We keep hearing the same thing from warehouse operators who run their own fleets: moving full pallets from goods-in to the racks ties up a person all day. I want us to build a driverless low-lift pallet truck that someone on foot can also take over with a tiller, for shunting or when it gets stuck. It has to carry 2,000 kg on a standard 1,200 x 1,000 pallet, entered from the short end through openings 100 mm high, and hold it at least 90 mm clear of the floor. Loads are stacked up to 1.7 m, pallet included, and it must still find its way with one on board.

The sites are indoors and dry, with sills up to 8 mm and a short 5% ramp at the dock. Doors and aisles limit us to 2,400 long, 1,050 wide and 2,300 high, and the goods lifts to 800 kg for the empty truck. It should do 1.4 m/s, work eight hours on a charge, and refill within four hours without anyone plugging it in. It works among people, so ISO 3691-4 applies. These customers pay for their own repairs: one fitter with ordinary tools and a trolley should get the battery out, and wearing parts should be things they can buy anywhere.

Plan on 150 a year, at a build cost under €25,000. We have our own fabrication and machine shop with paint and assembly. Outside we can call on foundries, forges, gear cutters, plastics and rubber moulders, spring makers, printers, platers, hydraulics houses and electronics assemblers.

# The design

## What 2 t on a long pallet does to the truck

I measure x from the fork heel, positive toward the drive end. The forks are 1,150 long. A seated pallet stands about 80 mm ahead of the heel, so its centre is at x = -680.

| Choice | Taken | Rejected, at the brief's limits |
|---|---|---|
| Carrying the load | Rollers in the fork tips | Counterweight: 2,400 less 1,150 leaves 1,250 mm behind the heel. Even all 800 kg at the far end gives 1,000 kg·m, against at least 2,000 x 0.6 = 1,200. It tips. |
| Lift power | One hydraulic cylinder | Electric screw: about 0.8 kW, plus our own gearing and holding brake. A bought power unit includes check, relief and lowering valves. |
| Traction | One steered drive wheel | Two fixed drive wheels: a second motor, gearbox and brake, which would eat into the €25,000. |
| Battery | In the box that forms the fork heel | On the drive frame: the heel would still need a deep box. Lifting the cells costs little: 43 kg on the ram is 2 bar. |

## Getting under a 100 mm opening

Lowered, the fork tops are at 85 mm; raised, at 205. Rollers of 85 mm are the largest that stay level with the lowered fork. Two sit in tandem in each fork, on a bogie at the end of a 150 mm rocker.

Each fork is a 6 mm folded channel with two 12 mm bars inside its webs. Lowered, the rollers stand at x = -960 and take 8.0 kN of payload per fork. Bending under the load's centre is 8.0 kN x 280 mm = 2.2 kNm, or 78 MPa on a section modulus of 28.9 cm³. The pull that answers the push rod, 39 kN on 2,682 mm² and about 4 mm off centre, adds some 20 MPa.

## One cylinder, two forks

Box and forks rise together on a lever below and two parallel links above, so they stay level. Short arms on the lever push a rod along each fork, which swings the rocker down.

- **Cylinder:** 2,000 kg plus about 300 kg of fork frame and battery is 22.6 kN. On a 55 mm bore (2,376 mm²) that is 95 bar, and an estimated 112 with friction. The pump stops above 120 bar and is relieved at 140. A 50 mm bore would need about 136.
- **Push rod:** 8.4 kN at the rollers x 150/30.5 gives 41 kN, or about 60 kN at the relief valve. A 36 mm bar, 1,053 mm between pins, buckles at 154 kN; a 28 mm bar would at 56. It lies 9 mm under its front pin, so at relief it bears 59 MPa of push and 127 of bending, 186 of S355's 345.
- **Levelling:** the rear eyes are threaded M24 x 1.5, so both forks can be set level.
- **Bushes:** the links and the lever's foot turn on greased bronze bushes of a catalogue size, 20 x 26 x 15. A pair takes 24 mm of plate, so the links and the frame's ribs are 25 mm thick; 20 would be 4 short.

## Driving, steering and keeping grip

A bought 24:1 gearbox carries a 230 mm wheel under a vertical 1.5 kW motor.

| Need | Working | Available |
|---|---|---|
| Speed | 3,200 rpm / 24 x 0.723 m | 1.6 m/s |
| Level, laden | 2,650 kg x 9.81 x 2% x 0.115 m = 60 Nm | 100 Nm lasting |
| 5% ramp, laden | the same at 7% = 209 Nm | 280 Nm peak |
| Steering at rest | 0.6 x 9 kN x 19 mm = 103 Nm | 180 Nm lasting |

The module hangs on a slewing ring under a 25 mm plate and steers ±90°. Two sprung casters steady the truck. Their 15 mm of travel keeps a sill from lifting the drive wheel. As the tyre wears, the fitter takes out a 2 mm shim at each caster for every 2 mm lost.

## Seeing over the load, with room for a hand

The navigation lidar looks out at about 2.0 m, above a raised 1.7 m load. Straight posts would put the control box over the tiller, so the posts crank about 300 mm toward the forks. The tiller swivels ±90° and pulls down 60°; a gas spring returns it, and the truck brakes at both ends of that swing.

Two safety scanners sit at the bumper's corners. A rubber edge with 45 mm of travel is meant for the 0.2 m/s allowed where they are muted: 8 mm to switch and 26 to stop. Braking takes 16 of those (16 Nm x 24 / 0.115 m on 2,650 kg), which leaves controls and brake 50 ms to act; that time must be measured. A trip cuts motor torque, the line contactor and the brake coil.

## What each piece is made from

At 150 a year I avoid large tools, so most of the structure is laser-cut plate.

| Pieces | Material | Process, and what it asks |
|---|---|---|
| Frames, box, fork bars | S355, 6 to 25 mm | Laser-cut, welded; pivots and bearing seats machined after welding |
| Prop | S355, 25 mm | Laser-cut, painted red |
| Fork channels, mast posts | S235, 6 and 4 mm | Laser-cut; folded or rolled; welded |
| Lever, links, push rods | S355 | Plate, tube and bar; bores reamed |
| Rockers | 42CrMo4 | Investment cast, tempered, then reamed: arms, hubs and clevis in one compact piece |
| Main pivot pins | 42CrMo4 | Turned, hardened, ground |
| Steering gears | C45 | Hobbed, teeth induction-hardened |
| Lid, control box | DC01, 2 to 3 mm | Laser-cut, folded |
| Hood, bumper cowl | ABS, 3 and 4 mm | Vacuum-formed with 4° and 8° of draft; screws bear on steel sleeves |
| Tiller head, lamp caps | PA6-GF30; polycarbonate | Moulded: thin hollow shells with screw bosses |
| Slide strips, skids | Acetal | Laser-cut, countersunk |
| Cell sheets | Polypropylene, 1 mm | Laser-cut |

Motor, gearbox, slewing ring, power unit, casters, rollers, bearings, bushes, seals, sensors and controllers are bought.

## Power and leads across moving joints

Eight 280 Ah cells hold 25.6 V x 280 Ah = 7.2 kWh; eight hours at 700 W take 5.6. Contacts on the far side accept 100 A and stay dead until the dock's pilot contact closes the charge contactor.

The 50 mm² battery cables hang in a loop of 90 mm radius, clamped to both frames, which rolls as the forks move. The hose bends at 75 mm. Tiller leads run down the hollow spindle and mast leads inside the posts. Most signal leads at the drive end plug into one module with 24 M12 sockets.

## Building it and mending it

Weld and machine the frames, coat them and press in the bushes. Build the running gear into the forks. Hang the drive module, then fit motor, casters, power unit and cylinder. Join the frames by lever and links. Tiller, battery, prop, mast, control box, scanners, bumper and hood follow.

For the battery, the fitter raises the empty forks and takes out three lid screws. Only oil holds the box up at that point, so a steel prop hangs inside the box front on one M5 screw. Held by its tail, which keeps the hand in front of the box, it goes between the forks and under the front's lower edge, and the box is lowered 25 mm into its notch. There it bears 2.9 kN on 8 x 25 mm, or 15 MPa. The fitter then pulls the plug, removes four M8 screws from under the box and slides the pack out to the far side. The hood comes off with four screws, and the power unit then comes out on its own plate.

## Against the brief

Four changes that I ask for are still missing from the model below, and all of them hold up its release: the scanner for the forks' path, the box corners, the pins and a hand release for the brake.

- **Payload, 2,000 kg:** to be tested. Fork (98 MPa of S235's 235) and push rod hold a static load; fatigue at their welds has to be worked out. The lift's 112 bar is too near the pump's 120 to rest on a guessed friction: measure it, and raise the cut-off if need be.
- **Pallet openings, 100 mm:** met, entered at 85; with bottom boards across the way, to be tested.
- **Clear of the floor, 90 mm:** met, 105, or 99 at the heel end on a worn tyre.
- **Navigating with a 1.7 m load:** met for line of sight: the lidar's window starts at 1,993, the raised load ends at 1,805.
- **Size:** met, 2,117 x 928 x 2,045 over edge and lidar.
- **Mass, 800 kg:** about 650 estimated; to be weighed.
- **Speed, 1.4 m/s:** met, 1.6, or 1.47 on a worn tyre.
- **5% ramp:** to be tested. It takes twice the lasting torque, so it suits short climbs only. At its foot the edge clears by just 36 - 13 (worn tyre) - 20 = 3 mm, before the tyre flattens under load. That flattening has to be worked out, and the edge raised if it takes the 3 mm.
- **8 mm sills:** within the casters' travel; grip to be tested.
- **Eight hours:** met on the 700 W average, with 22% left for ageing cells; to be tested on a real route.
- **Recharge in four hours:** met on the truck's side, 280 Ah / 100 A = 2.8 h at full current. A 100 A dock, which the model leaves out, must go with it.
- **Hand operation:** partly met, at creep speed and with the power on. The tiller can't steer a dead truck, and its brake has no hand release. A brake with one must be fitted, and how to steer a dead truck has to be worked out.
- **ISO 3691-4:** missed as modelled, and to be tested once the changes are in. Only a photoelectric sensor looks straight ahead of each fork tip. A safety scanner must be added that stops the truck for people in that path when the forks are empty; its place, its input (all 24 sockets are taken) and its muting at pick-up have to be worked out. A 1.7 m load hides the way from any scanner, with (1,050 - 1,000) / 2 = 25 mm left at each side and the rollers beneath, so a laden truck must lead with its drive end, and go forks first only to set down, at 0.2 m/s and where the site keeps people out. Whether sites can do that is a question for the buyer, not yet answered.
- **Battery by one fitter:** to be tested; the four screws underneath are awkward.
- **Wearing parts:** partly missed. Bearings, bushes, seals, rollers and tyre are catalogue sizes. Slide strips and skids are flat pieces with straight edges, which anyone can saw from stock acetal; skids curved to fit the fork bars would have to come from us. The pins still do. They must change to stock hardened shaft of the same diameters, as the rods' front eyes have no room to grow under the fork tops; how they are held and what they bear have to be worked out.
- **150 a year, €25,000:** not costed; that must be done before release. Plate weldments, formed covers, one drive wheel and the bought gearbox and power unit serve it.

Weak spots, all still open:

- The fork noses have no entry rollers, so the tandem rollers may shove an empty pallet with bottom boards. If trials show it, the noses need such rollers.
- The rocker bushes average 42 kN / (2 x 25 x 30 mm²) = 28 MPa, but their pins bend under load, so the edges carry more; that edge pressure has to be worked out, and wear is to be tested.
- The box's lower corners pass the caster guards at 6 mm, near the floor. This one can't stay: the corners must be cut back until toes have 50 mm (ISO 13854), and what then covers the lift linkage has to be worked out.

design.py (build123d, millimetres) builds the pieces and their assembly, and ends with product, the parts list, where each made piece names the folder of its shop programs. Its other words: bodies: what moves as one, the first standing still; joins: how the copies of a body hold; joints: a tree, each at 0 in the pose drawn; stops: copies that meet at the end of a range; loops: pins that close a linkage; couples: gears, screws, belts and cables; rolls: how it runs on the floor; springs: their two ends; cables: drawn only; order: each copy with the way it comes from, and how far; show: about six seconds of the product at work; along: threaded on before the wire is fixed; carries: the load of its use; yearly: how many are made in a year; spec: the ratings, loads, sizes and flows of such a product; drives: what moves each axis; tools: tool points with their payload; unit: two parts of one bought reducer or screw. Part 1 of 6:

FILE: design.py
"""Autonomous 2 t low-lift pallet truck with a manual tiller, forks raised.

x runs from the fork tips to the drive end, with 0 at the fork heel; the near side is -y.
"""
import math
from functools import cache

from build123d import *


SIDES = (-1, 1)  # near, far
UP, DOWN, FORE, AFT, NEAR, FAR = (0, 0, 1), (0, 0, -1), (-1, 0, 0), (1, 0, 0), (0, -1, 0), (0, 1, 0)  # fore: toward the fork tips
PITCH = {3: 0.5, 4: 0.7, 5: 0.8, 6: 1, 8: 1.25, 10: 1.5, 12: 1.75}
CLEAR = {3: 3.4, 4: 4.5, 5: 5.5, 6: 6.6, 8: 9, 10: 11, 12: 13.5}
PANEL_HOLE = 22.5  # IEC 60947-5-1 panel devices
SENSOR_D, SENSOR_PITCH = 12, 1  # IEC 60947-5-2 barrel sensors
SWITCH_L, SWITCH_PROUD = 25, 0.5  # the tiller's and the flap's switches are set proud of their plates, and locked by a nut
SWITCH_WAY, LEAD_WAY, LOOM_WAY, WALL_WAY, MOUNT_WAY, POWER_WAY, PLUG_WAY = 10, 12, 26, 30, 40, 44, 64  # holes for grommets
LIMITER_HOLE, LIMITER_FLANGE = 8.5, 1  # steel sleeves carry the M6 screws that hold plastics

# Forks, for a 1200 x 1000 pallet
STROKE = 120
FORK_L, FORK_W, FORK_H, FORK_T, FORK_BEND = 1150, 175, 60, 6, 8
FORK_Y, FORK_TOP = 192.5, 205
TIP_L, NOSE_R, NOSE_H = 140, 54, 36
OPENING_X, OPENING_L, OPENING_W = -900, 310, 108
BAR_T, BAR_H, BAR_LOBE, HEEL_END = 12, 41, 20, 125
BAR_Y, BAR_TOP = FORK_W / 2 - FORK_T - BAR_T / 2, FORK_TOP - FORK_H + BAR_H
SKID_T, SKID_THREAD = BAR_T, (4, 8)  # flush with its bar, so that the rocker keeps its side play
SKID_H, SKID_SOLE, SKID_SCREWS, SKID_WEAR = 15, 58, (-46, 46), 1  # it carries the rocker's hub and the bars' lobes over a bottom board
TIP_WINDOW, TIP_RECESS, TIP_BRACKET_X, TIP_SENSOR_L = 16, 8, 12 - FORK_L, 40
CONDUIT_D, CONDUIT_WALL, CONDUIT_X0, CONDUIT_X1 = 10, 1.5, -1000, -30
BAR_WAY, HEEL_WAY = (50, BAR_TOP + CONDUIT_D / 2), (42, 245)

# Battery box
BOX_L, BOX_W, BOX_TOP, BOX_BOTTOM = 372, 748, 995, 160  # lowered, box and lid stay 25 off the drive frame (ISO 13854, fingers)
BOX_SIDE_T, BOX_WALL_T = 6, 8
BOX_IN = BOX_W / 2 - BOX_SIDE_T
FLOOR_Z, BULKHEAD_X, BULKHEAD_T = 290, 279, 12
BOX_RIB_DEPTH, BOX_RIB_FOOT, BOX_RIB_KNEES, BOX_RIB_TOP = 65, (28, 240), (330, 600), 940
WINDOW_X0, WINDOW_X1, WINDOW_TOP = 30, 278, 954
LID_T, LID_TOP, LID_END, LID_SKIRT, LID_LEG, LID_R = 2, 1025, BOX_L, 905, 358, 24
LID_SCREWS = [(y, 982) for y in (-300, 0, 300)]
PROP_T, PROP_SEAT, PROP_HORN, PROP_TAIL, PROP_HOLE = 25, 135, 10, 170, 105  # it passes under the raised box on a worn drive tyre too
PROP_PLACE = (210, 835)  # where it hangs inside the box front, (y, z)
PROP_SCREW = (PROP_PLACE[0], PROP_PLACE[1] + PROP_HOLE)
FLAP_T, FLAP_X, FLAP_TOP, FLAP_LOW, FLAP_LIP, FLAP_EAR = 2, -40, 447, 236, 14, (36, 180)
FLAP_PIVOT, FLAP_PLAY, FLAP_GUIDES = (-12, 426), 2, [(s * 325, 356) for s in SIDES]
FLAP_SPRING_WIRE, FLAP_SPRING_D, FLAP_SPRING_COILS, FLAP_SPRING_FREE = 1.4, 16, 8, 55
STRIKER_T, STRIKER_X, STRIKER_W, STRIKER_Z = 6, -85, 300, 240  # at the height of a pallet's deck
PALLET_STOP_X, PALLET_STOP_W, PALLET_STOP_T, PALLET_STOP_Z = -50, 176, 20, 180  # behind the striker by 5 to switch, 26 to stop and 4 for the lift's arc
PALLET_SWITCH = (FLAP_EAR[0] + SENSOR_D / 2, 176)  # in the far box side, where the flap's ear slides over it
POWER_WAY_Y, SIGNAL_WAY_Y, BULKHEAD_WAY = 70, -70, (230, 945)
# The battery's cables hang in a loop between a clamp on the bulkhead and one on the frame wall, (y, z); it rolls down by half the stroke
LOOP_CLAMPS, LOOP_R, LOOP_LOW = [(BULKHEAD_WAY[0], 690), (POWER_WAY_Y, 520)], 90, 400
MAIN, LOOP_LANES, CABLE_CLAMP_H = 13, (-13, 13, 23), 30  # cable of 50 mm2; the lanes of plus, minus and the auxiliary lead

# Lift linkage, in side view (x, z); the forks stay level and the rollers on the floor
LEVER_AXIS, LEVER_FOOT = (182, 229), (465, 193)
LEVER_REACH = (LEVER_FOOT[0] - LEVER_AXIS[0], LEVER_FOOT[1] - LEVER_AXIS[1])
LEVER_CRANK, LEVER_BRACE = (44, -80.5), (200, -39)
LEVER_TUBE_D, LEVER_TUBE_BORE, LEVER_PIN_D, LEVER_BUSH_D = 56, 36, 35, 39
SIDE_PLAY, SHIM_T, SIDE_SHIM_T = 2, 1.5, 1.2  # a side, for the weldments' tolerance; shims to suit (0 to 3) lie under each circlip and beside what must be located
SHIM_RIMS = {10: 16, 20: 28, 25: 35, 35: 45}  # DIN 988
HUB_L = 2 * BAR_Y - BAR_T - 2 * SIDE_PLAY  # of lever and rocker, between the bars of a fork
LEVER_HEAD_D, LEVER_HEAD_T, LEVER_HEAD_SCREWS = 58, 5, 47
PIN_D, PIN_PLAY, PIN_HEAD, PIN_TAIL = 20, 0.05, 3, 3.5
ROCKER_PIN_D, ROCKER_BUSH_D, PIN_FLAT = 25, 28, 13
EYE_W, LUG_T, LUG_R = 30, 15, 26
CLEVIS_GAP = EYE_W + 2 * SIDE_PLAY
LUG_Y = (CLEVIS_GAP + LUG_T) / 2  # each cheek of a clevis from its middle
CLEVIS_W = 2 * LUG_Y + LUG_T
BUSH_D, BUSH_L, BOGIE_BUSH_D = 24, 30, 23  # ISO 4379 and ISO 3547 bushes
BEARING_SEAT = 46.98  # 47 N7, for bearings 6204 and 6005
LINK_T, LINK_W, COLLAR_D, COLLAR_FLANGE, COLLAR_FLANGE_T, COLLAR_PRESS = 25, 46, 26, 32, 3, 0.04  # a pair of bushes takes 24 of the plate
RIB_EYE, TOOL_WAY = 32, 32
LINK_Y, LINK_HEAD = 144, (333, 766)
LINK_FOOT = (LINK_HEAD[0] + LEVER_REACH[0], LINK_HEAD[1] + LEVER_REACH[1])
ROLLER_D, ROLLER_W, ROLLER_PITCH, BOGIE_T, AXLE_END = 85, 85, 110, 8, 16
BOGIE_R, BOGIE_STOP_D, BOGIE_STOP_L, BOGIE_STOP_R, BOGIE_STOP_ANGLE = 18, 8, 18, 27, 62  # a pin in each rocker arm limits the bogie's tilt
ROLLER_SHIM_T = 1  # between each bearing's inner ring and its bogie plate; it takes the roller's side thrust in a turn
BOGIE_Y = ROLLER_W / 2 + ROLLER_SHIM_T + BOGIE_T / 2
ROCKER_AXIS, ROCKER_L, ROCKER_CRANK = (-810, 156), 150, (11.5, 31)
ROCKER_R, ROCKER_ARM_T, CRANK_R = 22, 11, 15.5
CROSS_PIN_D, CROSS_PIN_L, CROSS_PIN_Y, CROSS_PIN_LEAN = 5, 30, 24, 40  # it holds the crank pin, and leans away from where the rod's push bears
ROCKER_ARM_Y = BOGIE_Y + BOGIE_T / 2 + 0.5 + ROCKER_ARM_T / 2
ROCKER_DROP = math.degrees(math.asin((ROCKER_AXIS[1] - ROLLER_D / 2) / ROCKER_L))
BOGIE_X = ROCKER_AXIS[0] - ROCKER_L * math.cos(math.radians(ROCKER_DROP))
BOGIE_STOP = tuple(Vector(-ROCKER_L, 0) + Vector(BOGIE_STOP_R, 0).rotate(Axis.Z, BOGIE_STOP_ANGLE))[:2]
BOGIE_TILT = [round(90 - ROCKER_DROP - BOGIE_STOP_ANGLE + s * math.degrees(math.acos((BOGIE_R + BOGIE_STOP_D / 2) / BOGIE_STOP_R)), 1) for s in SIDES]
ROD_FRONT = Vector(ROCKER_AXIS) + Vector(ROCKER_CRANK).rotate(Axis.Z, ROCKER_DROP)
ROD_REAR = Vector(LEVER_AXIS) + Vector(LEVER_CRANK)
ROD_D, ROD_L, ROD_THREAD, ROD_PITCH, ROD_END = 36, 902, 24, 1.5, 46
ROD_SET, ROD_HEAD_L, ROD_SPIGOT_D, ROD_SPIGOT_L, ROD_BEVEL = 9, 56, 20, 10, 5  # the rod lies so much under its front pin, clear of the fork's top
ROD_SLOPE = (ROD_REAR - ROD_FRONT).rotate(Axis.Z, math.degrees(math.asin(ROD_SET / (ROD_REAR - ROD_FRONT).length)))
EYE_D, EYE_END, EYE_L, EYE_THREAD_L = 42, 19, 148, 60  # so long that the lock nut's corners stay clear of the lever
ROD_NUT = (36, 12)  # ISO 8675: across flats, height
PIN_GRIPS = {"link": CLEVIS_W, "bogie": 2 * ROCKER_ARM_Y + ROCKER_ARM_T, "rocker": FORK_W - 2 * FORK_T}
PIN_SIZES = {"link": (PIN_D, 25), "bogie": (PIN_D, 25), "rocker": (ROCKER_PIN_D, 32)}  # shank, head

# Lift cylinder 55/40, lengths from its lower pin
RAM_FOOT, RAM_HEAD = (343, 345), LINK_HEAD
RAM_L = math.dist(RAM_FOOT, RAM_HEAD)
BORE_D, BARREL_D, RAM_D, PISTON_L = 55, 70, 40, 40
BASE_END, BASE_FLAT, PORT_Z, BASE_TOP, SPIGOT_L = -22, 28, 41, 55, 7
PORT_Y, PORT_FACE, PORT_DEPTH, RISER_Y = 2 - BARREL_D / 2, 23, 48, 14
PISTON_Z = BASE_TOP + SPIGOT_L + STROKE
GLAND_Z, GLAND_THREAD, GLAND_PITCH, GLAND_L, GLAND_HEAD = PISTON_Z + PISTON_L, 60, 1.5, 18, 12
PORT_D, PORT_PITCH = 13.157, 1.337  # G1/4
SEAL_GROOVE, GUIDE_GROOVE = (45, 6, 14), (52, 22, 32)  # diameter, from, to

# Drive frame
FRAME_X, FRAME_W, FRAME_T, FRAME_TOP = 412, 760, 8, 955
FRAME_IN = FRAME_W / 2 - FRAME_T
WALL_X, WALL_T = 420, 12  # the wall's face under the hood
SIDE_X, DECK_END = WALL_X - WALL_T, 526
PLATE_Z, PLATE_T, PLATE_W, PLATE_WING_X, PLATE_BORE, RING_SEAT = 350, 25, 620, 590, 190, 5
FOOT_Z, FOOT_T = 150, 12
LEG_X0, LEG_X1, LEG_SCREWS = 600, 680, (618, 662)
LOUVRES = [(474, 692, 64, 6), (498, 296, 92, 4)]  # middle x and z, length, number
LOUVRE_W, LOUVRE_PITCH, LOUVRE_SLANT = 10, 19, -7
GUARD_X0, GUARD_X1, GUARD_Z0, GUARD_Z1, GUARD_R, GUARD_W, GUARD_T = 372, 526, 72, 174, 60, 36, 4
CASTER_X, CASTER_Y, CASTER_D, CASTER_W, CASTER_TRAIL, CASTER_HOLES = 470, 330, 100, 40, 30, (80, 60)
CASTER_GUIDE_Y, CASTER_GUIDE_D, CASTER_BLOCK, CASTER_CROWN = 34, 12, 24, -29
CASTER_TRAVEL = 15  # the drive wheel keeps the floor with the casters on a step of 10, after 2 of wear and with its tyre flattened
CASTER_SEAT, CASTER_SPRING_BORE, CASTER_SPRING_D = 7, 17, 25  # the springs sit so far over the axle
CASTER_PLATE, CASTER_SHIMS, CASTER_SHIM_T = (100, 82), 5, 2  # a shim comes out for each 2 that the drive tyre wears, down to a diameter of 210
CASTER_WAY_R, CASTER_WAY_Z = 30, 106  # behind the guard's face, the side plate's corner and the rim's end clear the wheel at full travel with all shims out
CASTER_Z = FOOT_Z - CASTER_SHIMS * CASTER_SHIM_T
LIFT_SWITCHES, LIFT_SWITCH_NOSE = [(442, 772), (442, 656)], (CLEVIS_W - LINK_T) / 2 - 1.5  # the link's edge covers each 5 before the stroke ends
HOSE_WAY, HOSE_BEND, POWER_WAY_Z, SIGNAL_WAY_Z = (-175, 565), 75, 700, 560
ISOLATOR, ISOLATOR_HOLES = (475, 315), 48

# Drive and steering
STEER_X, WHEEL_D, WHEEL_W, WHEEL_PCD = 570, 230, 75, 75
BEVEL_Y, BEVEL_RATIO, SPUR_RATIO = 70, 6, 4
MODULE, GEAR_TEETH, PINION_TEETH, BACKLASH = 2.5, 100, 20, 0.15
GEAR_Z, GEAR_W, GEAR_HUB, GEAR_HUB_D, PILOT_D, GEAR_PCD = 290, 25, 3, 160, 100, 130
RING_Z, RING_H, RING_D, RING_PCD, MOTOR_PCD = GEAR_Z + GEAR_W + GEAR_HUB, 34, 250, 226, 160
RING_TOP = PLATE_Z + RING_SEAT - RING_Z
MESH_R, MESH_ANGLE = MODULE * (GEAR_TEETH + PINION_TEETH) / 2, 126 - 7.2
PINION_W, PINION_BORE, KEY_W, KEY_TOP = 27, 16, 5, 10.3  # DIN 6885 key
ENCODER_GEAR_W, ENCODER_BORE, ENCODER_HUB, ENCODER_HUB_R = 10, 10, 10, 14
MESH_PILOT, PILOT_PLAY, GEARHEAD_HOLES, HOLDER_HOLES = 46, 0.04, 68, 70
ENCODER_D, ENCODER_PILOT, ENCODER_PILOT_L, ENCODER_SHAFT_L, ENCODER_PCD = 36, 24, 9, 20, 30  # clamping flange, size 36
HOLDER_D, HOLDER_FLANGE, HOLDER_DEPTH, HOLDER_FLOOR = 84, 6, 45, 4
MOTOR_L, BRAKE_L, BRAKE_SHAFT = 233, 50, 20
PUMP_Y, PUMP_Z, PUMP_HOLES, TANK_HOLES = -275, HOSE_WAY[1], 82, (104, 92)
PUMP_PLATE, PUMP_PLATE_T = (160, 70), 8
MANIFOLD_L, VALVE_Y, GAUGE_Y, PRESSURE_SENSOR_L = 124, 30, -37, 42
PUMP_X = WALL_X + PUMP_PLATE_T

# Hood: an arc in side view, crowned in plan, with a sloping top
HOOD_T, HOOD_W, HOOD_CROWN, HOOD_CORNER, HOOD_EDGE, HOOD_DRAFT = 3, 736, 1200, 50, 22, 4
HOOD_ARC = ((723, 205), (703, 535), (634, 893))
HOOD_RIM = ((626, 210), (528, 960))
HOOD_SEATS = [(672, 250, PLATE_Z + 15), (646, LINK_Y + LUG_Y, LINK_FOOT[1])]

# Bumper
COWL_T, COWL_X0, COWL_NOSE, COWL_W, COWL_Z0, COWL_Z1 = 4, 530, 922, 850, 98, 231
COWL_CORNER, COWL_CROWN, COWL_SHOULDER, COWL_DRAFT = 250, 900, 80, 8
BUMPER_Z, BUMPER_T, EDGE_X, EDGE_T, EDGE_Z1 = 38, 25, 706, 60, 66
EDGE_Z0 = 36  # its underside clears the foot of a 5% ramp on a worn drive tyre
EDGE_PROUD = 45  # 8 to switch, and 26 to stop from the 0.2 m/s that is allowed where the scanners are muted
EDGE_RAIL_T, EDGE_RAIL_BACK, EDGE_RAIL_WALL, EDGE_RAIL_LIP = 14, 5, 2.5, 7
EDGE_THREAD, EDGE_SCREW_ANGLES = (6, 13), (-68, -30, -10, 0, 10, 30, 68)
SCANNER_X, SCANNER_Y, SCANNER_HOLES = 785, 290, 56
PILLARS = [(785, 222), (716, 305)]
PILLAR_L = COWL_Z1 - COWL_T - FOOT_Z - FOOT_T

# Mast posts: the edges toward the forks and toward the tiller (x, z, inner radius)
POST_T, POST_W, POST_BOTTOM, POST_TOP = 4, 70, 755, 1685
POST_FRONT = [(110, POST_TOP), (110, 1232, 140), (FRAME_X, 1020, 70), (FRAME_X, POST_BOTTOM)]
POST_REAR = [(FRAME_X + POST_T, POST_BOTTOM), (538, POST_BOTTOM, 36), (538, 1078, 140), (222, 1300, 70), (222, POST_TOP)]
POST_Y = FRAME_W / 2 + POST_W / 2
POST_MID, POST_DEPTH = (POST_FRONT[0][0] + POST_REAR[-1][0]) / 2, POST_REAR[-1][0] - POST_FRONT[0][0]
POST_SLOT = (153, 1594)
MOUNT, MOUNT_HOLES, PAD_T = (475, 855), (60, 116), 12
CAP_H, CAP_LAP, CAP_T, CAP_PLAY, CAP_DRAFT, CAP_SCREW_Z = 90, 22, 2.5, 0.5, 0.6, POST_TOP - 11
BEAM_X, BEAM_W, BEAM_H, BEAM_WALL, BEAM_ZS = 134, 40, 60, 3, (1410, 1625)
BEAM_BOLT_Y, BEAM_BOLT_RISE, BEAM_WAY_Y, BEAM_SLEEVE = 200, 16, 140, 14  # the cables pass under the bolts

# Control box and sensor head
CASE_X0, CASE_X1, CASE_W, CASE_Z0, CASE_Z1, CASE_T, CASE_CAP, CASE_LIP = BEAM_X + BEAM_W / 2, 372, 480, 1360, 1735, 2, 3, 24
CASE_MID = (CASE_Z0 + CASE_Z1) / 2
RING_LAMP, STOP_BUTTON = (256, 1638), (265, 1461)
DOOR_T, DOOR_SCREWS = 3, [(s * (CASE_W / 2 - 15), z) for s in SIDES for z in (1385, 1570)]
SCREEN_Z, SCREEN_CUT, SCREEN_HOLES = 1535, (230, 150), (250, 170)
DOOR_BUTTONS = [(-60, 1405), (60, 1405)]
SHROUD_Y, SHROUD_W, SHROUD_SCREWS, CAMERA_Z = -180, 104, (32, 1690), 1715
PANEL_T, PANEL_X = 6, CASE_X0 + CASE_T + 6
COMPUTER, COMPUTER_HOLES = (85, 1545), (150, 120)  # y, z
RAIL, RAIL_L, RAIL_HOLES = (-105, 1640), 150, 130
BOARD, BOARD_SIZE, BOARD_HOLES, BOARD_LIFT = (-110, 1520), (110, 70), [(x, s * 30) for x in (-50, 0, 50) for s in SIDES], 10
BOARD_T, LAMP_PLUGS, SUPPLY_PLUG = 1.6, (-38, -25, -12, 17, 33), -25  # the sockets, along the board
BRIDGE_X0, BRIDGE_X1, BRIDGE_W, BRIDGE_TOP, BRIDGE_T, BRIDGE_FOOT = 126, 296, 150, 1850, 3, 28
BRIDGE_SCREWS = [(x, s * (BRIDGE_W / 2 + 18)) for x in (180, 276) for s in SIDES]
LIDAR_X, LIDAR_HOLES = 184, 84
ARM_SCREWS, SPOT_X, ARM_W = [(274, s * 18) for s in SIDES], 407, 70
ARM_TOP = BRIDGE_TOP - BRIDGE_T
ROOF_WAY, ARM_WAY, ANTENNA = (230, 0), (SPOT_X - 55, 0), (270, 170)

# Tiller; its hinge and the points on it are (x, z) from the hinge
TILLER_X, TILLER_Z, TILLER_SWING = 472, 1040, 60  # at full lock the grips stay a finger's width over the lid
HOUSING_D, HOUSING_FLANGE, HOUSING_FLANGE_T, HOUSING_L, HOUSING_PCD = 66, 104, 12, 72, 84
SPINDLE_D, SPINDLE_BORE, SPINDLE_END, DISC_Z, DISC_T, DISC_D = 25, 12, 860, 980, 10, 104
STOP_D, LOW_SWITCH = 12, (54, 20)  # the stem covers this switch from 52 degrees on
STOP_ANGLE = 90 + 2 * math.degrees(math.asin(STOP_D / HOUSING_PCD))
YOKE_T, YOKE_TOP, STEM_T, STEM_W, STEM_BACK, STEM_FRONT, STEM_TOP = 6, 40, 3, 48, -28, 18, 190
YOKE_PAD, YOKE_PAD_T, HIGH_SWITCH_Z = (30, 8), 2, 18  # the pad keeps the upright stem off its switch
YOKE_BACK = STEM_BACK - YOKE_PAD_T - YOKE_T
STRUT_PIN, STRUT_FOOT_X, STRUT_HEAD = 10, 40, (-8, 120)
STRUT_FOOT = (STRUT_FOOT_X, (STRUT_FOOT_X * math.cos(math.radians(TILLER_SWING)) - STEM_FRONT - STRUT_PIN / 2) / math.sin(math.radians(TILLER_SWING)))
STRUT_L = math.dist(STRUT_FOOT, STRUT_HEAD)
HEAD_ROOT, HEAD_LEAN, HEAD_L, HEAD_DRAFT, GRIP_D, GRIP_Y, THROTTLE_Z = (35, 135), 31, 170, 1, 28, 200, 98  # each grip leaves 110 beside its throttle, for a gloved hand
POD_W, POD_T, POD_BACK = 110, 3, [(17, 0), (42, 85)]  # its half thickness at the root and from the knee on
HEAD_PLATE_T, HEAD_PLATE_L, HEAD_PLATE_HOLES, BOSS_L = 5, 62, (66, 42), 14
HEAD_BUTTON_HOLE, HEAD_BUTTONS = 16.2, [(-22, 122), (22, 122), (0, 142)]  # lift, lower and horn, (y, z) on the pod

# Battery: 8 lithium iron phosphate cells of 280 Ah
PACK_X, PACK_L, PACK_W, PACK_TOP = 154, 228, 730, 885
PACK_BASE_T, PACK_END_T, PACK_WALL_T, PACK_EAR, PACK_COVER = 10, 4, 3, 948, 918
SLIDE_T, SLIDE_W, SLIDE_XS, SLIDE_SCREW_YS, SLIDE_WEAR, PACK_SCREW_Y = 6, 30, (80, 235), (-300, 0, 300), 0.5, 345
PACK_Z, HANDLE_Z = FLOOR_Z + SLIDE_T, 420
PACK_SCREWS = [(x, s * PACK_SCREW_Y) for x in SLIDE_XS for s in SIDES]
SLIDE_SCREWS = [(x, y) for x in SLIDE_XS for y in SLIDE_SCREW_YS]
CELLS, CELL_L, CELL_W, CELL_H, CELL_POLES, BUSBAR_T = 8, 174, 72, 207, 123, 3
SEPARATOR_T = 1
CELL_Z, CELL_PITCH = PACK_Z + PACK_BASE_T + SEPARATOR_T, CELL_W + SEPARATOR_T
CELL_YS = [(k - (CELLS - 1) / 2) * CELL_PITCH for k in range(CELLS)]
STACK_Y = (CELLS * CELL_PITCH + SEPARATOR_T) / 2
CLAMP_T, CLAMP_W, CLAMP_EAR, CLAMP_FOOT, CLAMP_SCREWS = 8, 214, (28, 182), (124, 62), [(s * 45, STACK_Y + 43) for s in SIDES]
TIE_ROD_L, TIE_RODS = 620, [(s * 97, z) for s in SIDES for z in (50, 155)]  # they squeeze the cells with 3 kN
SHELF_Z, SHELF_L, SHELF_SCREW_Y, COVER_SCREW_Y = 640, 520, 200, 320
CELL_SHOULDER, CELL_RAIL_L = CELL_Z + CELL_H - 4, 570
CLINCH = {5: (6.4, 8.7, 2), 6: (8.7, 11, 4)}  # self-clinching nuts: hole, diameter, height
PLUG_Y, PLUG_L, PLUG_POLES, PLUG_WAY_Y = -70, 180, 35, -215

# Bought electrics on flanges: width, height, depth, distance of the two screws
UNITS = {"traction": (140, 180, 70, 160), "steering": (120, 150, 45, 130), "contactor": (56, 100, 75, 84), "converter": (70, 130, 40, 114),
         "fuse": (36, 110, 38, 94), "bms": (110, 170, 28, 154), "io": (88, 170, 40, 156), "horn": (60, 100, 35, 84), "terminal": (40, 78, 30, 64)}
UNIT_FLANGE, SOCKET_PITCH, SOCKETS, TERMINAL_PITCH = 4, (20, 22), (4, 6), (18, 16)
HEAT_PLATE_Y, HEAT_PLATE_Z, HEAT_PLATE_SIZE, HEAT_PLATE_T = 278, 582, (170, 390), 10
TRACTION_Z, STEERING_Z = 487, 680
WALL_UNITS = {"line": ("contactor", 130, 868), "fuse": ("fuse", 245, 868), "pump": ("contactor", -262, 868), "converter": ("converter", -140, 868), "io": ("io", -2, 760),
              "charge": ("contactor", 190, 868), "steering fuse": ("fuse", 66, 868), "control fuse": ("fuse", -66, 868), "pump fuse": ("fuse", -200, 868), "horn": ("horn", -325, 868),
              "wake": ("terminal", 77, 770)}
SHELF_UNITS = {"bms": ("bms", -130), "fuse": ("fuse", 50), "contactor": ("contactor", 150)}
CHARGER, CHARGER_HOLES = (520, 480), 130


def at(x, y, z, way=UP):
    """The place whose +z points that way."""
    return Plane((x, y, z), x_dir=(0, 1, 0) if way[0] else (1, 0, 0), z_dir=way).location


def side(point, y=0):
    """A point of the side view, at that y."""
    x, z = tuple(point)[:2]
    return x, y, z


def aimed(start, end, y=0):
    """The place at one point of the side view whose +z points to another."""
    return Plane(side(start, y), x_dir=Vector(FAR).cross(way := Vector(side(end)) - Vector(side(start))), z_dir=way).location


def ring(pcd, count, start=0):
    return [(pcd / 2 * math.cos(a := math.radians(start + k * 360 / count)), pcd / 2 * math.sin(a)) for k in range(count)]


def grid(size, middle=(0, 0)):
    return [(middle[0] + a * size[0] / 2, middle[1] + b * size[1] / 2) for a in SIDES for b in SIDES]


def mirrored(half):
    """An outline from its half at positive first coordinates."""
    return [*half, *[(-c[0], *c[1:]) for c in reversed(half)]]


def rounded(corners, close=True):
    """A wire through corners (u, v); a corner (u, v, r) is rounded."""
    points, stops = [Vector(*c[:2]) for c in corners], []
    for k, corner in enumerate(corners):
        p = points[k]
        if len(corner) < 3:
            stops.append((p, None, p))
            continue
        a, b = (points[k - 1] - p).normalized(), (points[(k + 1) % len(points)] - p).normalized()
        half, r = math.acos(a.dot(b)) / 2, corner[2]
        stops.append((p + a * (r / math.tan(half)), p + (a + b).normalized() * (r / math.sin(half) - r), p + b * (r / math.tan(half))))
    edges = []
    for k, (start, middle, end) in enumerate(stops):
        if middle is not None:
            edges.append(Edge.make_three_point_arc(start, middle, end))
        following = stops[(k + 1) % len(stops)][0]
        if (close or k + 1 < len(stops)) and (following - end).length > 1e-6:
            edges.append(Edge.make_line(end, following))
    return Wire(edges)


def sheet_faces(t, path):
    """Both faces of sheet that lies to the left of a path; a corner's third value is its inner radius."""
    points = [Vector(*c[:2]) for c in path]
    normals = [Vector(0, 0, 1).cross(b - a).normalized() for a, b in zip(points, points[1:])]
    right, left = [], []
    for corner, p, a, b in zip(path, points, [normals[0], *normals], [*normals, normals[-1]]):
        q, turns_left = p + (a + b) * (t / (1 + a.dot(b))), a.cross(b).Z > 0
        right.append((p.X, p.Y, *[r + t * turns_left for r in corner[2:]]))
        left.append((q.X, q.Y, *[r + t * (not turns_left) for r in corner[2:]]))
    return right, left


class Outline(BaseSketchObject):
    """A polygon whose corners (u, v, r) are rounded."""

    def __init__(self, *corners, mode=Mode.ADD):
        super().__init__(Face(rounded(corners)), mode=mode)


class Fold(BaseSketchObject):
    """The section of bent sheet, t thick, to the left of a path."""

    def __init__(self, t, *path):
        right, left = sheet_faces(t, path)
        super().__init__(Face(rounded(right + left[::-1])))


class Hull(BaseSketchObject):
    """The outline round circles (u, v, r), given anticlockwise."""

    def __init__(self, *circles, mode=Mode.ADD):
        spot = lambda c, a: Vector(c[0] + c[2] * math.cos(a), c[1] + c[2] * math.sin(a))
        pairs = list(zip(circles, circles[1:] + circles[:1]))
        angles = [math.atan2(b[1] - a[1], b[0] - a[0]) - math.acos((a[2] - b[2]) / math.dist(a[:2], b[:2])) for a, b in pairs]
        edges = []
        for k, (a, b) in enumerate(pairs):
            start, sweep = angles[k - 1], (angles[k] - angles[k - 1]) % math.tau
            edges += [Edge.make_three_point_arc(spot(a, start), spot(a, start + sweep / 2), spot(a, angles[k])), Edge.make_line(spot(a, angles[k]), spot(b, angles[k]))]
        super().__init__(Face(Wire(edges)), mode=mode)


class Holes(BaseSketchObject):
    """Round holes of one diameter."""

    def __init__(self, d, *centres):
        faces = [Face(Wire.make_circle(d / 2, Plane((*c, 0)))) for c in centres or [(0, 0)]]
        super().__init__(Compound(faces), mode=Mode.SUBTRACT)


class Teeth(BaseSketchObject):
    """Involute teeth of 20 degrees, one of them on +x."""

    def __init__(self, count):
        pitch, pressure = MODULE * count / 2, math.radians(20)
        base, tip, root = pitch * math.cos(pressure), pitch + MODULE, pitch - 1.25 * MODULE
        involute = lambda r: math.tan(a := math.acos(min(base / r, 1))) - a
        half = lambda r: (math.pi * MODULE / 2 - BACKLASH) / (2 * pitch) + involute(pitch) - involute(r)
        spot = lambda r, a: Vector(r * math.cos(a), r * math.sin(a))
        low, step, edges = max(base, root), math.tau / count, []
        radii = [low + (tip - low) * f for f in (0, 0.1, 0.3, 0.6, 1)]
        for k in range(count):
            a = k * step
            if root < low:
                edges += [Edge.make_line(spot(root, a + s * half(low)), spot(low, a + s * half(low))) for s in SIDES]
            edges += [Edge.make_spline([spot(r, a + s * half(r)) for r in radii]) for s in SIDES]
            edges.append(Edge.make_three_point_arc(spot(tip, a - half(tip)), spot(tip, a), spot(tip, a + half(tip))))
            edges.append(Edge.make_three_point_arc(spot(root, a + half(low)), spot(root, a + step / 2), spot(root, a + step - half(low))))
        super().__init__(Face(Wire.combine(edges, 1e-5)[0]), mode=Mode.ADD)


class Turned(BasePartObject):
    """A profile (r, z) revolved about z."""

    def __init__(self, *profile, mode=Mode.ADD):
        super().__init__(Solid.revolve(Plane.XZ * Face(rounded(profile)), 360, Axis.Z), mode=mode)


class Rod(BasePartObject):
    """A cylinder along z, from z0 to z1."""

    def __init__(self, d, z0, z1, mode=Mode.ADD):
        super().__init__(Solid.make_cylinder(d / 2, z1 - z0, Plane.XY.offset(z0)), mode=mode)


class Block(BasePartObject):
    """A block centred on z, from z0 to z1, with its upright edges rounded by r."""

    def __init__(self, w, h, z0, z1, r=0, mode=Mode.ADD):
        corners = [(a * w / 2, b * h / 2, *[r] * bool(r)) for a, b in ((-1, -1), (1, -1), (1, 1), (-1, 1))]
        super().__init__(Solid.extrude(Pos(0, 0, z0) * Face(rounded(corners)), (0, 0, z1 - z0)), mode=mode)


class Tapped(BasePartObject):
    """A blind thread toward -z, with its core hole three pitches deeper."""

    def __init__(self, d, depth, pitch=None):
        pitch = pitch or PITCH[d]
        core, end = round(d - pitch, 1) / 2, -depth - 3 * pitch
        profile = [(0, 0), (d / 2, 0), (d / 2, -depth), (core, -depth), (core, end), (0, end - 0.6 * core)]
        super().__init__(Solid.revolve(Plane.XZ * Face(rounded(profile)), 360, Axis.Z), mode=Mode.SUBTRACT)


class Countersunk(BasePartObject):
    """A hole toward -z for an ISO 10642 screw whose head lies so far under the face."""

    def __init__(self, d, depth, under):
        rim, r = 1.12 * d + under, CLEAR[d] / 2
        super().__init__(Solid.revolve(Plane.XZ * Face(rounded([(0, 0), (rim, 0), (r, r - rim), (r, -depth), (0, -depth)])), 360, Axis.Z), mode=Mode.SUBTRACT)


class GreaseWay(BasePartObject):
    """An M6 thread toward -z for a nipple, with its core hole on through the wall."""

    def __init__(self, wall):
        super().__init__(Solid.revolve(Plane.XZ * Face(rounded([(0, 0), (3, 0), (3, -7), (2.5, -7), (2.5, -wall - 1), (0, -wall - 1)])), 360, Axis.Z), mode=Mode.SUBTRACT)


def turned(profile):
    with BuildPart() as part:
        Turned(*profile)
    return part.part


def sleeve(bore, d, length, c=0.5):
    """The profile of a plain ring that stands on z = 0, with broken edges."""
    a, b = bore / 2, d / 2
    return [(a + c, 0), (b - c, 0), (b, c), (b, length - c), (b - c, length), (a + c, length), (a, length - c), (a, c)]


# ---------------------------------------------------------------- fork frame

TIP_X = TIP_L - FORK_L
NOSE_X = NOSE_R - FORK_L
_run, _rise = TIP_X - 2 - NOSE_X, FORK_W / 2
NOSE_ANGLE = math.atan2(_rise, _run) - math.asin(NOSE_R / math.hypot(_run, _rise))
NOSE_PATH = [(TIP_X - 2, FORK_W / 2), (NOSE_X - NOSE_R / math.sin(NOSE_ANGLE), 0, NOSE_R - FORK_T), (TIP_X - 2, -FORK_W / 2)]
TIP_SENSOR_Z = -21
BAR_BELLY = [(ROCKER_AXIS[0] + x, z, 30) for x, z in sorted(mirrored([(12, ROCKER_AXIS[1] - BAR_LOBE), (32, FORK_TOP - FORK_H)]))]


def make_fork_channel():
    flat = FORK_W / 2 - FORK_T - FORK_BEND
    with BuildPart() as part:
        with BuildSketch(Plane.YZ.offset(TIP_X)):
            Fold(FORK_T, (FORK_W / 2, -FORK_H), (FORK_W / 2, 0, FORK_BEND), (-FORK_W / 2, 0, FORK_BEND), (-FORK_W / 2, -FORK_H))
        extrude(amount=BOX_WALL_T - TIP_X)
        with BuildSketch():  # the tongue that the nose strip is welded round
            Outline(*sheet_faces(FORK_T, NOSE_PATH)[1])
            with Locations((TIP_X, 0)):
                Rectangle(2 * FORK_T, FORK_W, mode=Mode.SUBTRACT)
                Rectangle(2 * FORK_T, 2 * flat)
        extrude(amount=-FORK_T)
        with BuildSketch():  # the heel runs on behind the box front, welded to both bars
            with Locations((BOX_WALL_T, 0)):
                Rectangle(HEEL_END - BOX_WALL_T, 2 * BAR_Y - BAR_T, align=(Align.MIN, Align.CENTER))
        extrude(amount=-FORK_T)
        with BuildSketch():
            with Locations((OPENING_X, 0)):
                RectangleRounded(OPENING_L, OPENING_W, 20)
        extrude(amount=-FORK_T, mode=Mode.SUBTRACT)
        for s, top, r in ((1, PIN_FLAT + 0.2, 4), (-1, 20, 19)):  # notches for the rocker pin; the near one keeps its head from turning
            with BuildSketch(Plane.XZ):
                with Locations((ROCKER_AXIS[0], ROCKER_AXIS[1] - FORK_TOP + top)):
                    RectangleRounded(40, FORK_H, r, align=(Align.CENTER, Align.MAX))
            extrude(amount=s * FORK_W, mode=Mode.SUBTRACT)
    return part.part


def make_fork_nose():
    leg = math.sqrt(_run ** 2 + _rise ** 2 - NOSE_R ** 2)
    with BuildPart() as part:
        with BuildSketch():
            Fold(FORK_T, *NOSE_PATH)
        extrude(amount=-NOSE_H)
        for s in SIDES:  # the legs deepen toward the channel
            along = Vector(-math.cos(NOSE_ANGLE), -s * math.sin(NOSE_ANGLE), 0)
            plane = Plane((NOSE_PATH[0][0], s * FORK_W / 2, 0), x_dir=along, z_dir=along.cross(Vector(UP)))
            with BuildSketch(plane):
                Outline((0, -NOSE_H), (0, -FORK_H), (leg - 5, -NOSE_H))
            extrude(amount=-s * FORK_T)
        with Locations(at(-FORK_L, 0, TIP_SENSOR_Z, FORE)):
            Rod(TIP_WINDOW, -2 * FORK_T, 1, mode=Mode.SUBTRACT)
    return part.part


def make_sensor_bracket():
    """It holds the fork tip sensor back behind the nose's window."""
    with BuildPart() as part:
        with BuildSketch(Plane.YZ):
            Outline(*mirrored([(20, -NOSE_H, 6), (20, -FORK_T)]))
            Holes(SENSOR_D, (0, TIP_SENSOR_Z))
        extrude(amount=FORK_T)
    return part.part


def make_fork_bar(outer):
    """Doubler inside a fork's web; it carries the rocker pin and the lever pin, and hooks up behind the bulkhead."""
    low, top, back = FORK_TOP - FORK_H, FLOOR_Z - BOX_WALL_T, BULKHEAD_X + BULKHEAD_T
    heel = [(60, low, 40), (120, 180, 40), (LEVER_AXIS[0] + 50, 180, 60), (back + 40, 225, 50), (back + 40, top + 20), (back + 12, top + 90), (back, top + 90), (back, top)]
    with BuildPart() as part:
        with BuildSketch(Plane.XZ):
            Outline((TIP_X + 5, low), *BAR_BELLY, *heel, (BOX_WALL_T, top), (BOX_WALL_T, BAR_TOP, 5), (TIP_X + 5, BAR_TOP))
            Holes(ROCKER_PIN_D, ROCKER_AXIS)
            Holes(LEVER_PIN_D, LEVER_AXIS)
            Holes(LEAD_WAY, HEEL_WAY)
            if not outer:
                Holes(LEAD_WAY, BAR_WAY)
        extrude(amount=BAR_T / 2, both=True)
        if outer:
            with Locations(*[at(ROCKER_AXIS[0] + x, 0, low, DOWN) for x in SKID_SCREWS]):
                Tapped(*SKID_THREAD)
    return part.part


def make_exit_skid():
    """Backing out, it slides up on a pallet's bottom board and holds it down while the rollers climb it. Its edges are straight, for a saw."""
    x, low, lobe = ROCKER_AXIS[0], FORK_TOP - FORK_H, ROCKER_AXIS[1] - BAR_LOBE
    with BuildPart() as part:
        with BuildSketch(Plane.XZ):
            Outline((x - 105, low), (x - 105, low - 2), (x - SKID_SOLE, low - SKID_H), (x + SKID_SOLE, low - SKID_H), (x + 175, low - 2), (x + 175, low),
                    (x + 40, low), (x + 16, lobe), (x - 16, lobe), (x - 40, low))
        extrude(amount=SKID_T / 2, both=True)
        with Locations(*[at(x + place, 0, low - SKID_H, DOWN) for place in SKID_SCREWS]):
            Countersunk(SKID_THREAD[0], SKID_H, SKID_WEAR)
    return part.part


def make_lead_conduit():
    with BuildPart() as part:
        with BuildSketch(Plane.YZ.offset(CONDUIT_X0)):
            Circle(CONDUIT_D / 2)
            Holes(CONDUIT_D - 2 * CONDUIT_WALL)
        extrude(amount=CONDUIT_X1 - CONDUIT_X0)
    return part.part


def make_box_front():
    half, r = FORK_W / 2 + 0.2, FORK_BEND + FORK_T
    with BuildPart() as part:
        with BuildSketch(Plane.YZ):
            Outline(*mirrored([(FORK_Y - half, BOX_BOTTOM), (FORK_Y - half, FORK_TOP, r), (FORK_Y + half, FORK_TOP, r), (FORK_Y + half, BOX_BOTTOM), (BOX_IN, BOX_BOTTOM), (BOX_IN, BOX_TOP)]))
            Holes(6, *LID_SCREWS, *FLAP_GUIDES)
            Holes(5, PROP_SCREW)
        extrude(amount=BOX_WALL_T)
    return part.part


def make_box_prop():
    """It stands on the floor with the box front's lower edge in its notch while the battery is out; its tail keeps the hand that sets it in front of the box."""
    top = PROP_SEAT + PROP_HORN
    with BuildPart() as part:
        with BuildSketch(Plane.YZ):
            Outline((-PROP_TAIL, 0), (50, 0), (50, 25), (25, 70), (25, top), (5, top), (5, PROP_SEAT), (-5, PROP_SEAT), (-5, top), (-25, top),
                    (-25, 70, 30), (-70, 30, 30), (-PROP_TAIL, 30, 10))
            Holes(CLEAR[5], (0, PROP_HOLE))
        extrude(amount=PROP_T)
    return part.part


def make_pallet_stop():
    """The pallet's middle block meets it before the flap's swing ends, so the flap never takes the truck's push."""
    y = PALLET_STOP_W / 2
    with BuildPart() as part:
        with BuildSketch():
            Outline((0, -y), (0, y), (PALLET_STOP_X, y, 15), (PALLET_STOP_X, -y, 15))
        extrude(amount=PALLET_STOP_T)
    return part.part


def make_box_side():
    x, z = FLAP_PIVOT
    ear = [(0, z + 14, 6), (x - 10, z + 10, 8), (x - 10, z - 10, 8), (0, z - 14, 6)]
    with BuildPart() as part:
        with BuildSketch(Plane.XZ):
            Outline(*ear, (0, BOX_BOTTOM), (200, BOX_BOTTOM, 120), (295, 195, 80), (BOX_L, 195, 10), (BOX_L, LID_SKIRT - 2), (LID_LEG - 1, LID_SKIRT - 2),
                    (LID_LEG - 1, BOX_TOP, 10), (0, BOX_TOP))
            Outline((WINDOW_X0, FLOOR_Z - 1, 4), (WINDOW_X1, FLOOR_Z - 1, 4), (WINDOW_X1, WINDOW_TOP, 25), (WINDOW_X0, WINDOW_TOP, 25), mode=Mode.SUBTRACT)
            with Locations(LEVER_AXIS):
                Holes(LEVER_PIN_D)
                Holes(5, *ring(LEVER_HEAD_SCREWS, 2))
            Holes(6, FLAP_PIVOT)
            Holes(SENSOR_D, PALLET_SWITCH)
            Holes(TOOL_WAY, LINK_HEAD)  # the six lugs are reamed in line through it
        extrude(amount=BOX_SIDE_T / 2, both=True)
    return part.part


def make_box_floor():
    with BuildPart() as part:
        with BuildSketch():
            Outline((BOX_WALL_T, -BOX_IN), (BULKHEAD_X, -BOX_IN), (BULKHEAD_X, BOX_IN), (BOX_WALL_T, BOX_IN))
            Holes(CLEAR[8], *PACK_SCREWS)
            Holes(5, *SLIDE_SCREWS)
        extrude(amount=-BOX_WALL_T)
    return part.part


def make_slide_strip():
    """The battery slides in and out on two of them."""
    with BuildPart() as part:
        with BuildSketch():
            RectangleRounded(SLIDE_W, PACK_W, 6)
            Holes(CLEAR[8], *[(0, s * PACK_SCREW_Y) for s in SIDES])
        extrude(amount=SLIDE_T)
        with Locations(*[(0, y, SLIDE_T) for y in SLIDE_SCREW_YS]):
            Countersunk(5, SLIDE_T, SLIDE_WEAR)
    return part.part


def make_bulkhead():
    low = FLOOR_Z - BOX_WALL_T
    with BuildPart() as part:
        with BuildSketch(Plane.YZ):
            Outline((-BOX_IN, low), (BOX_IN, low), (BOX_IN, BOX_TOP), (-BOX_IN, BOX_TOP))
            Holes(POWER_WAY, BULKHEAD_WAY)
            Holes(8, LOOP_CLAMPS[0])
        extrude(amount=BULKHEAD_T)
    return part.part


def make_bulkhead_rib():
    """It laps the outer fork bar's hook, and takes the push of links and ram down into it; its top stays clear of the lugs' reamer."""
    back, (foot, low) = BULKHEAD_X + BULKHEAD_T, BOX_RIB_FOOT
    waist = (LINK_HEAD[0] - TOOL_WAY / 2, LINK_HEAD[1] - LUG_R, 100)
    with BuildPart() as part:
        with BuildSketch(Plane.XZ):
            Outline((back, low), (back + foot, low), *[(back + BOX_RIB_DEPTH, z, 100) for z in BOX_RIB_KNEES], waist, (back + BAR_T, BOX_RIB_TOP), (back, BOX_RIB_TOP))
        extrude(amount=BAR_T / 2, both=True)
    return part.part


def make_box_lug():
    root = BULKHEAD_X + BULKHEAD_T - LINK_HEAD[0]
    with BuildPart() as part:
        with BuildSketch(Plane.XZ):
            Outline((root, -LUG_R), (LUG_R, -LUG_R, LUG_R), (LUG_R, 18, 20), (root + 8, 90), (root, 90))
            Holes(PIN_D)
        extrude(amount=LUG_T / 2, both=True)
    return part.part


LID_PATH = [(LID_END, LID_SKIRT), (LID_END, LID_TOP, LID_R), (-LID_T, LID_TOP, 4), (-LID_T, BOX_TOP - 25)]


def make_lid():
    with BuildPart() as part:
        with BuildSketch(Plane.XZ):
            Fold(LID_T, *LID_PATH)
        extrude(amount=BOX_W / 2, both=True)
        with BuildSketch(Plane.YZ):
            with Locations(*LID_SCREWS):
                Circle(CLEAR[6] / 2)
        extrude(amount=-LID_T, mode=Mode.SUBTRACT)
    return part.part


def make_lid_cheek():
    with BuildPart() as part:
        with BuildSketch(Plane.XZ):
            Outline(*sheet_faces(LID_T, LID_PATH)[1][:3], (0, BOX_TOP), (LID_LEG, BOX_TOP, 10), (LID_LEG, LID_SKIRT))
        extrude(amount=LID_T / 2, both=True)
    return part.part


FLAP_Y, FLAP_ROOM = BOX_W / 2 + FLAP_PLAY + FLAP_T, -FLAP_X - FLAP_T
_hem = Vector(FLAP_ROOM + FLAP_PIVOT[0], FLAP_PIVOT[1] - FLAP_LOW)
FLAP_SWING = round(math.degrees(math.atan2(_hem.X, _hem.Y) - math.asin(FLAP_PIVOT[0] / _hem.length)), 2)  # until its lower edge meets the box front


def make_pallet_flap():
    """It hangs from its top, and two springs hold it out against the heads of their guide screws; a pallet swings its ear over the switch."""
    low, edge, (x, z) = FORK_TOP - FORK_H, 2 * FLAP_T, FLAP_EAR
    with BuildPart() as part:
        with BuildSketch(Plane.XY.offset(FLAP_LOW)):
            Fold(FLAP_T, (-2, FLAP_Y), (FLAP_X, FLAP_Y, FLAP_T), (FLAP_X, -FLAP_Y, FLAP_T), (-2, -FLAP_Y))
        extrude(amount=FLAP_TOP - edge - 3 - FLAP_LOW)
        with BuildSketch(Plane.XZ):
            Fold(FLAP_T, (FLAP_X + FLAP_LIP, FLAP_TOP), (FLAP_X, FLAP_TOP, FLAP_T), (FLAP_X, FLAP_TOP - 20))
        extrude(amount=FLAP_Y - edge - 3, both=True)
        for s in SIDES:
            with BuildSketch(Plane.XZ.offset(s * (FLAP_Y - FLAP_T / 2))):
                Outline((FLAP_X + edge + 2, FLAP_LOW), (FLAP_X + edge + 2, low, 6), (-2, low), (x, z - 24, 14), (x, z + 14, 14), (-2, z + 26), (-2, FLAP_LOW))
            extrude(amount=FLAP_T / 2, both=True)
        with Locations(at(*side(FLAP_PIVOT), FAR)):
            Rod(8.2, -FLAP_Y, FLAP_Y, mode=Mode.SUBTRACT)
        with BuildSketch(Plane.YZ.offset(FLAP_X)):
            with Locations(*[(y, height + 2) for y, height in FLAP_GUIDES]):
                SlotCenterToCenter(6, 10, rotation=90)
        extrude(amount=FLAP_T, mode=Mode.SUBTRACT)
    return part.part


def make_flap_striker():
    """It stiffens the flap's lower edge, and reaches out so far that a load flush with its pallet stays clear of the flap's top."""
    half = [(FLAP_X, FLAP_Y - 10), (FLAP_X - 10, FLAP_Y - 10, 5), (STRIKER_X, STRIKER_W / 2, 100)]
    with BuildPart() as part:
        with BuildSketch():
            Outline(*half, *[(c[0], -c[1], *c[2:]) for c in reversed(half)])
        extrude(amount=STRIKER_T)
    return part.part


def make_flap_spring():
    with BuildPart() as part:
        Rod(FLAP_SPRING_D, 0, FLAP_ROOM)
        Rod(FLAP_SPRING_D - 2 * FLAP_SPRING_WIRE, 0, FLAP_ROOM, mode=Mode.SUBTRACT)
    return part.part


# ---------------------------------------------------------------- lift linkage

def headed(d, head_d, head):
    """The head of a pin that points toward -z, with its grinding relief."""
    r, rim = (d - PIN_PLAY) / 2, head_d / 2
    return [(0, head), (rim - 0.5, head), (rim, head - 0.5), (rim, 0), (r - 0.4, 0), (r - 0.4, -2), (r, -2)]


def grooved(d, grip):
    """The end of a pin, with a DIN 471 groove after its grip and its shims."""
    r, seat, end, (groove, width) = (d - PIN_PLAY) / 2, -grip - SHIM_T - 0.3, -grip - SHIM_T - PIN_TAIL, {10: (4.8, 1.1), 20: (9.5, 1.3), 25: (11.95, 1.3)}[d]
    return [(r, seat), (groove, seat), (groove, seat - width), (r, seat - width), (r, end + 0.6), (r - 0.6, end), (0, end)]

def pin_profile(kind):
    d, head_d = PIN_SIZES[kind]
    return headed(d, head_d, PIN_HEAD) + grooved(d, PIN_GRIPS[kind])


LEVER_PIN_L, _shank = BOX_W / 2 - FORK_Y + FORK_W / 2 - FORK_T + 3, (LEVER_PIN_D - PIN_PLAY) / 2  # through the box side and both bars of a fork
LEVER_PIN = [*headed(LEVER_PIN_D, LEVER_HEAD_D, LEVER_HEAD_T), (_shank, 1 - LEVER_PIN_L), (_shank - 1, -LEVER_PIN_L), (0, -LEVER_PIN_L)]


def make_pin(kind):
    with BuildPart() as part:
        Turned(*pin_profile(kind))
        if kind == "rocker":  # a flat on its head
            with Locations((0, PIN_FLAT + 5)):
                Block(PIN_SIZES[kind][1], 10, 0, PIN_HEAD, mode=Mode.SUBTRACT)
    return part.part


def crank_pin_profile():
    r, end = (PIN_D - PIN_PLAY) / 2, CLEVIS_W / 2
    half = [(0, end), (r - 1, end), (r, end - 1)]
    return half + [(a, -z) for a, z in reversed(half)]


def make_crank_pin():
    """It has no head, as it goes in close along the rocker's hub."""
    with BuildPart() as part:
        Turned(*crank_pin_profile())
        with Locations(at(0, 0, CROSS_PIN_Y, FAR)):
            Rod(CROSS_PIN_D, -PIN_D, PIN_D, mode=Mode.SUBTRACT)
    return part.part


def make_lever_pin():
    with BuildPart() as part:
        Turned(*LEVER_PIN)
        with Locations(*ring(LEVER_HEAD_SCREWS, 2)):
            Rod(CLEAR[5], 0, LEVER_HEAD_T, mode=Mode.SUBTRACT)
    return part.part


def lever_tube_profile(bore=LEVER_BUSH_D):
    """Both tubes are bored through in line on the welded lever."""
    mouth, r, end = LEVER_BUSH_D / 2 + 1, LEVER_TUBE_D / 2, HUB_L / 2
    half = [(bore / 2, end - mouth + bore / 2), (mouth, end), (r - 1, end), (r, end - 1)]
    return half + [(a, -z) for a, z in reversed(half)]


def make_lever_tube():
    return turned(lever_tube_profile())


LEVER_BRACE_L = 2 * FORK_Y - CLEVIS_W


def make_lever_brace():
    """It makes both halves of the lever turn as one."""
    with BuildPart() as part:
        Rod(LEVER_TUBE_D, -LEVER_BRACE_L / 2, LEVER_BRACE_L / 2)
        Rod(LEVER_TUBE_BORE, -LEVER_BRACE_L / 2, LEVER_BRACE_L / 2, mode=Mode.SUBTRACT)
    return part.part


def make_lever_plate():
    with BuildPart() as part:
        with BuildSketch(Plane.XZ):
            Hull((0, 0, 41), (*LEVER_CRANK, 23), (*LEVER_REACH, LUG_R))
            Outline((-20, 60), (60, 0, 60), (LEVER_REACH[0], LEVER_REACH[1] + LUG_R + 0.5), (LEVER_REACH[0], 60), mode=Mode.SUBTRACT)  # clears the battery floor
            Holes(LEVER_TUBE_D + 0.3)
            Holes(PIN_D, LEVER_CRANK, LEVER_REACH)
        extrude(amount=LUG_T / 2, both=True)
    return part.part


LINK_L = math.hypot(*LEVER_REACH)
LINK_NIPPLES = [at(-LINK_W / 2, 0, z, FORE) for z in (0, LINK_L)]


def make_upper_link():
    with BuildPart() as part:
        with BuildSketch(Plane.XZ):
            with Locations((0, LINK_L / 2)):
                SlotCenterToCenter(LINK_L, LINK_W, rotation=90)
            Holes(COLLAR_D, (0, 0), (0, LINK_L))
        extrude(amount=LINK_T / 2, both=True)
        with Locations(*LINK_NIPPLES):
            GreaseWay((LINK_W - COLLAR_D) / 2)
    return part.part


def collar_profile():
    """The bore is larger by what it closes when pressed in; the grease comes through the gap between a pair."""
    r, top, end = (COLLAR_D + COLLAR_PRESS) / 2, COLLAR_FLANGE_T, 0.5 - LINK_T / 2
    bore, rim = (PIN_D + COLLAR_PRESS) / 2, COLLAR_FLANGE / 2
    return [(bore + 0.5, end), (r - 0.5, end), (r, end + 0.5), (r, 0), (rim, 0), (rim, top - 0.5), (rim - 0.5, top), (bore + 0.5, top), (bore, top - 0.5), (bore, end + 0.5)]


def collar_bush():
    """A bought flanged bush, to its catalogue size."""
    return turned(collar_profile())
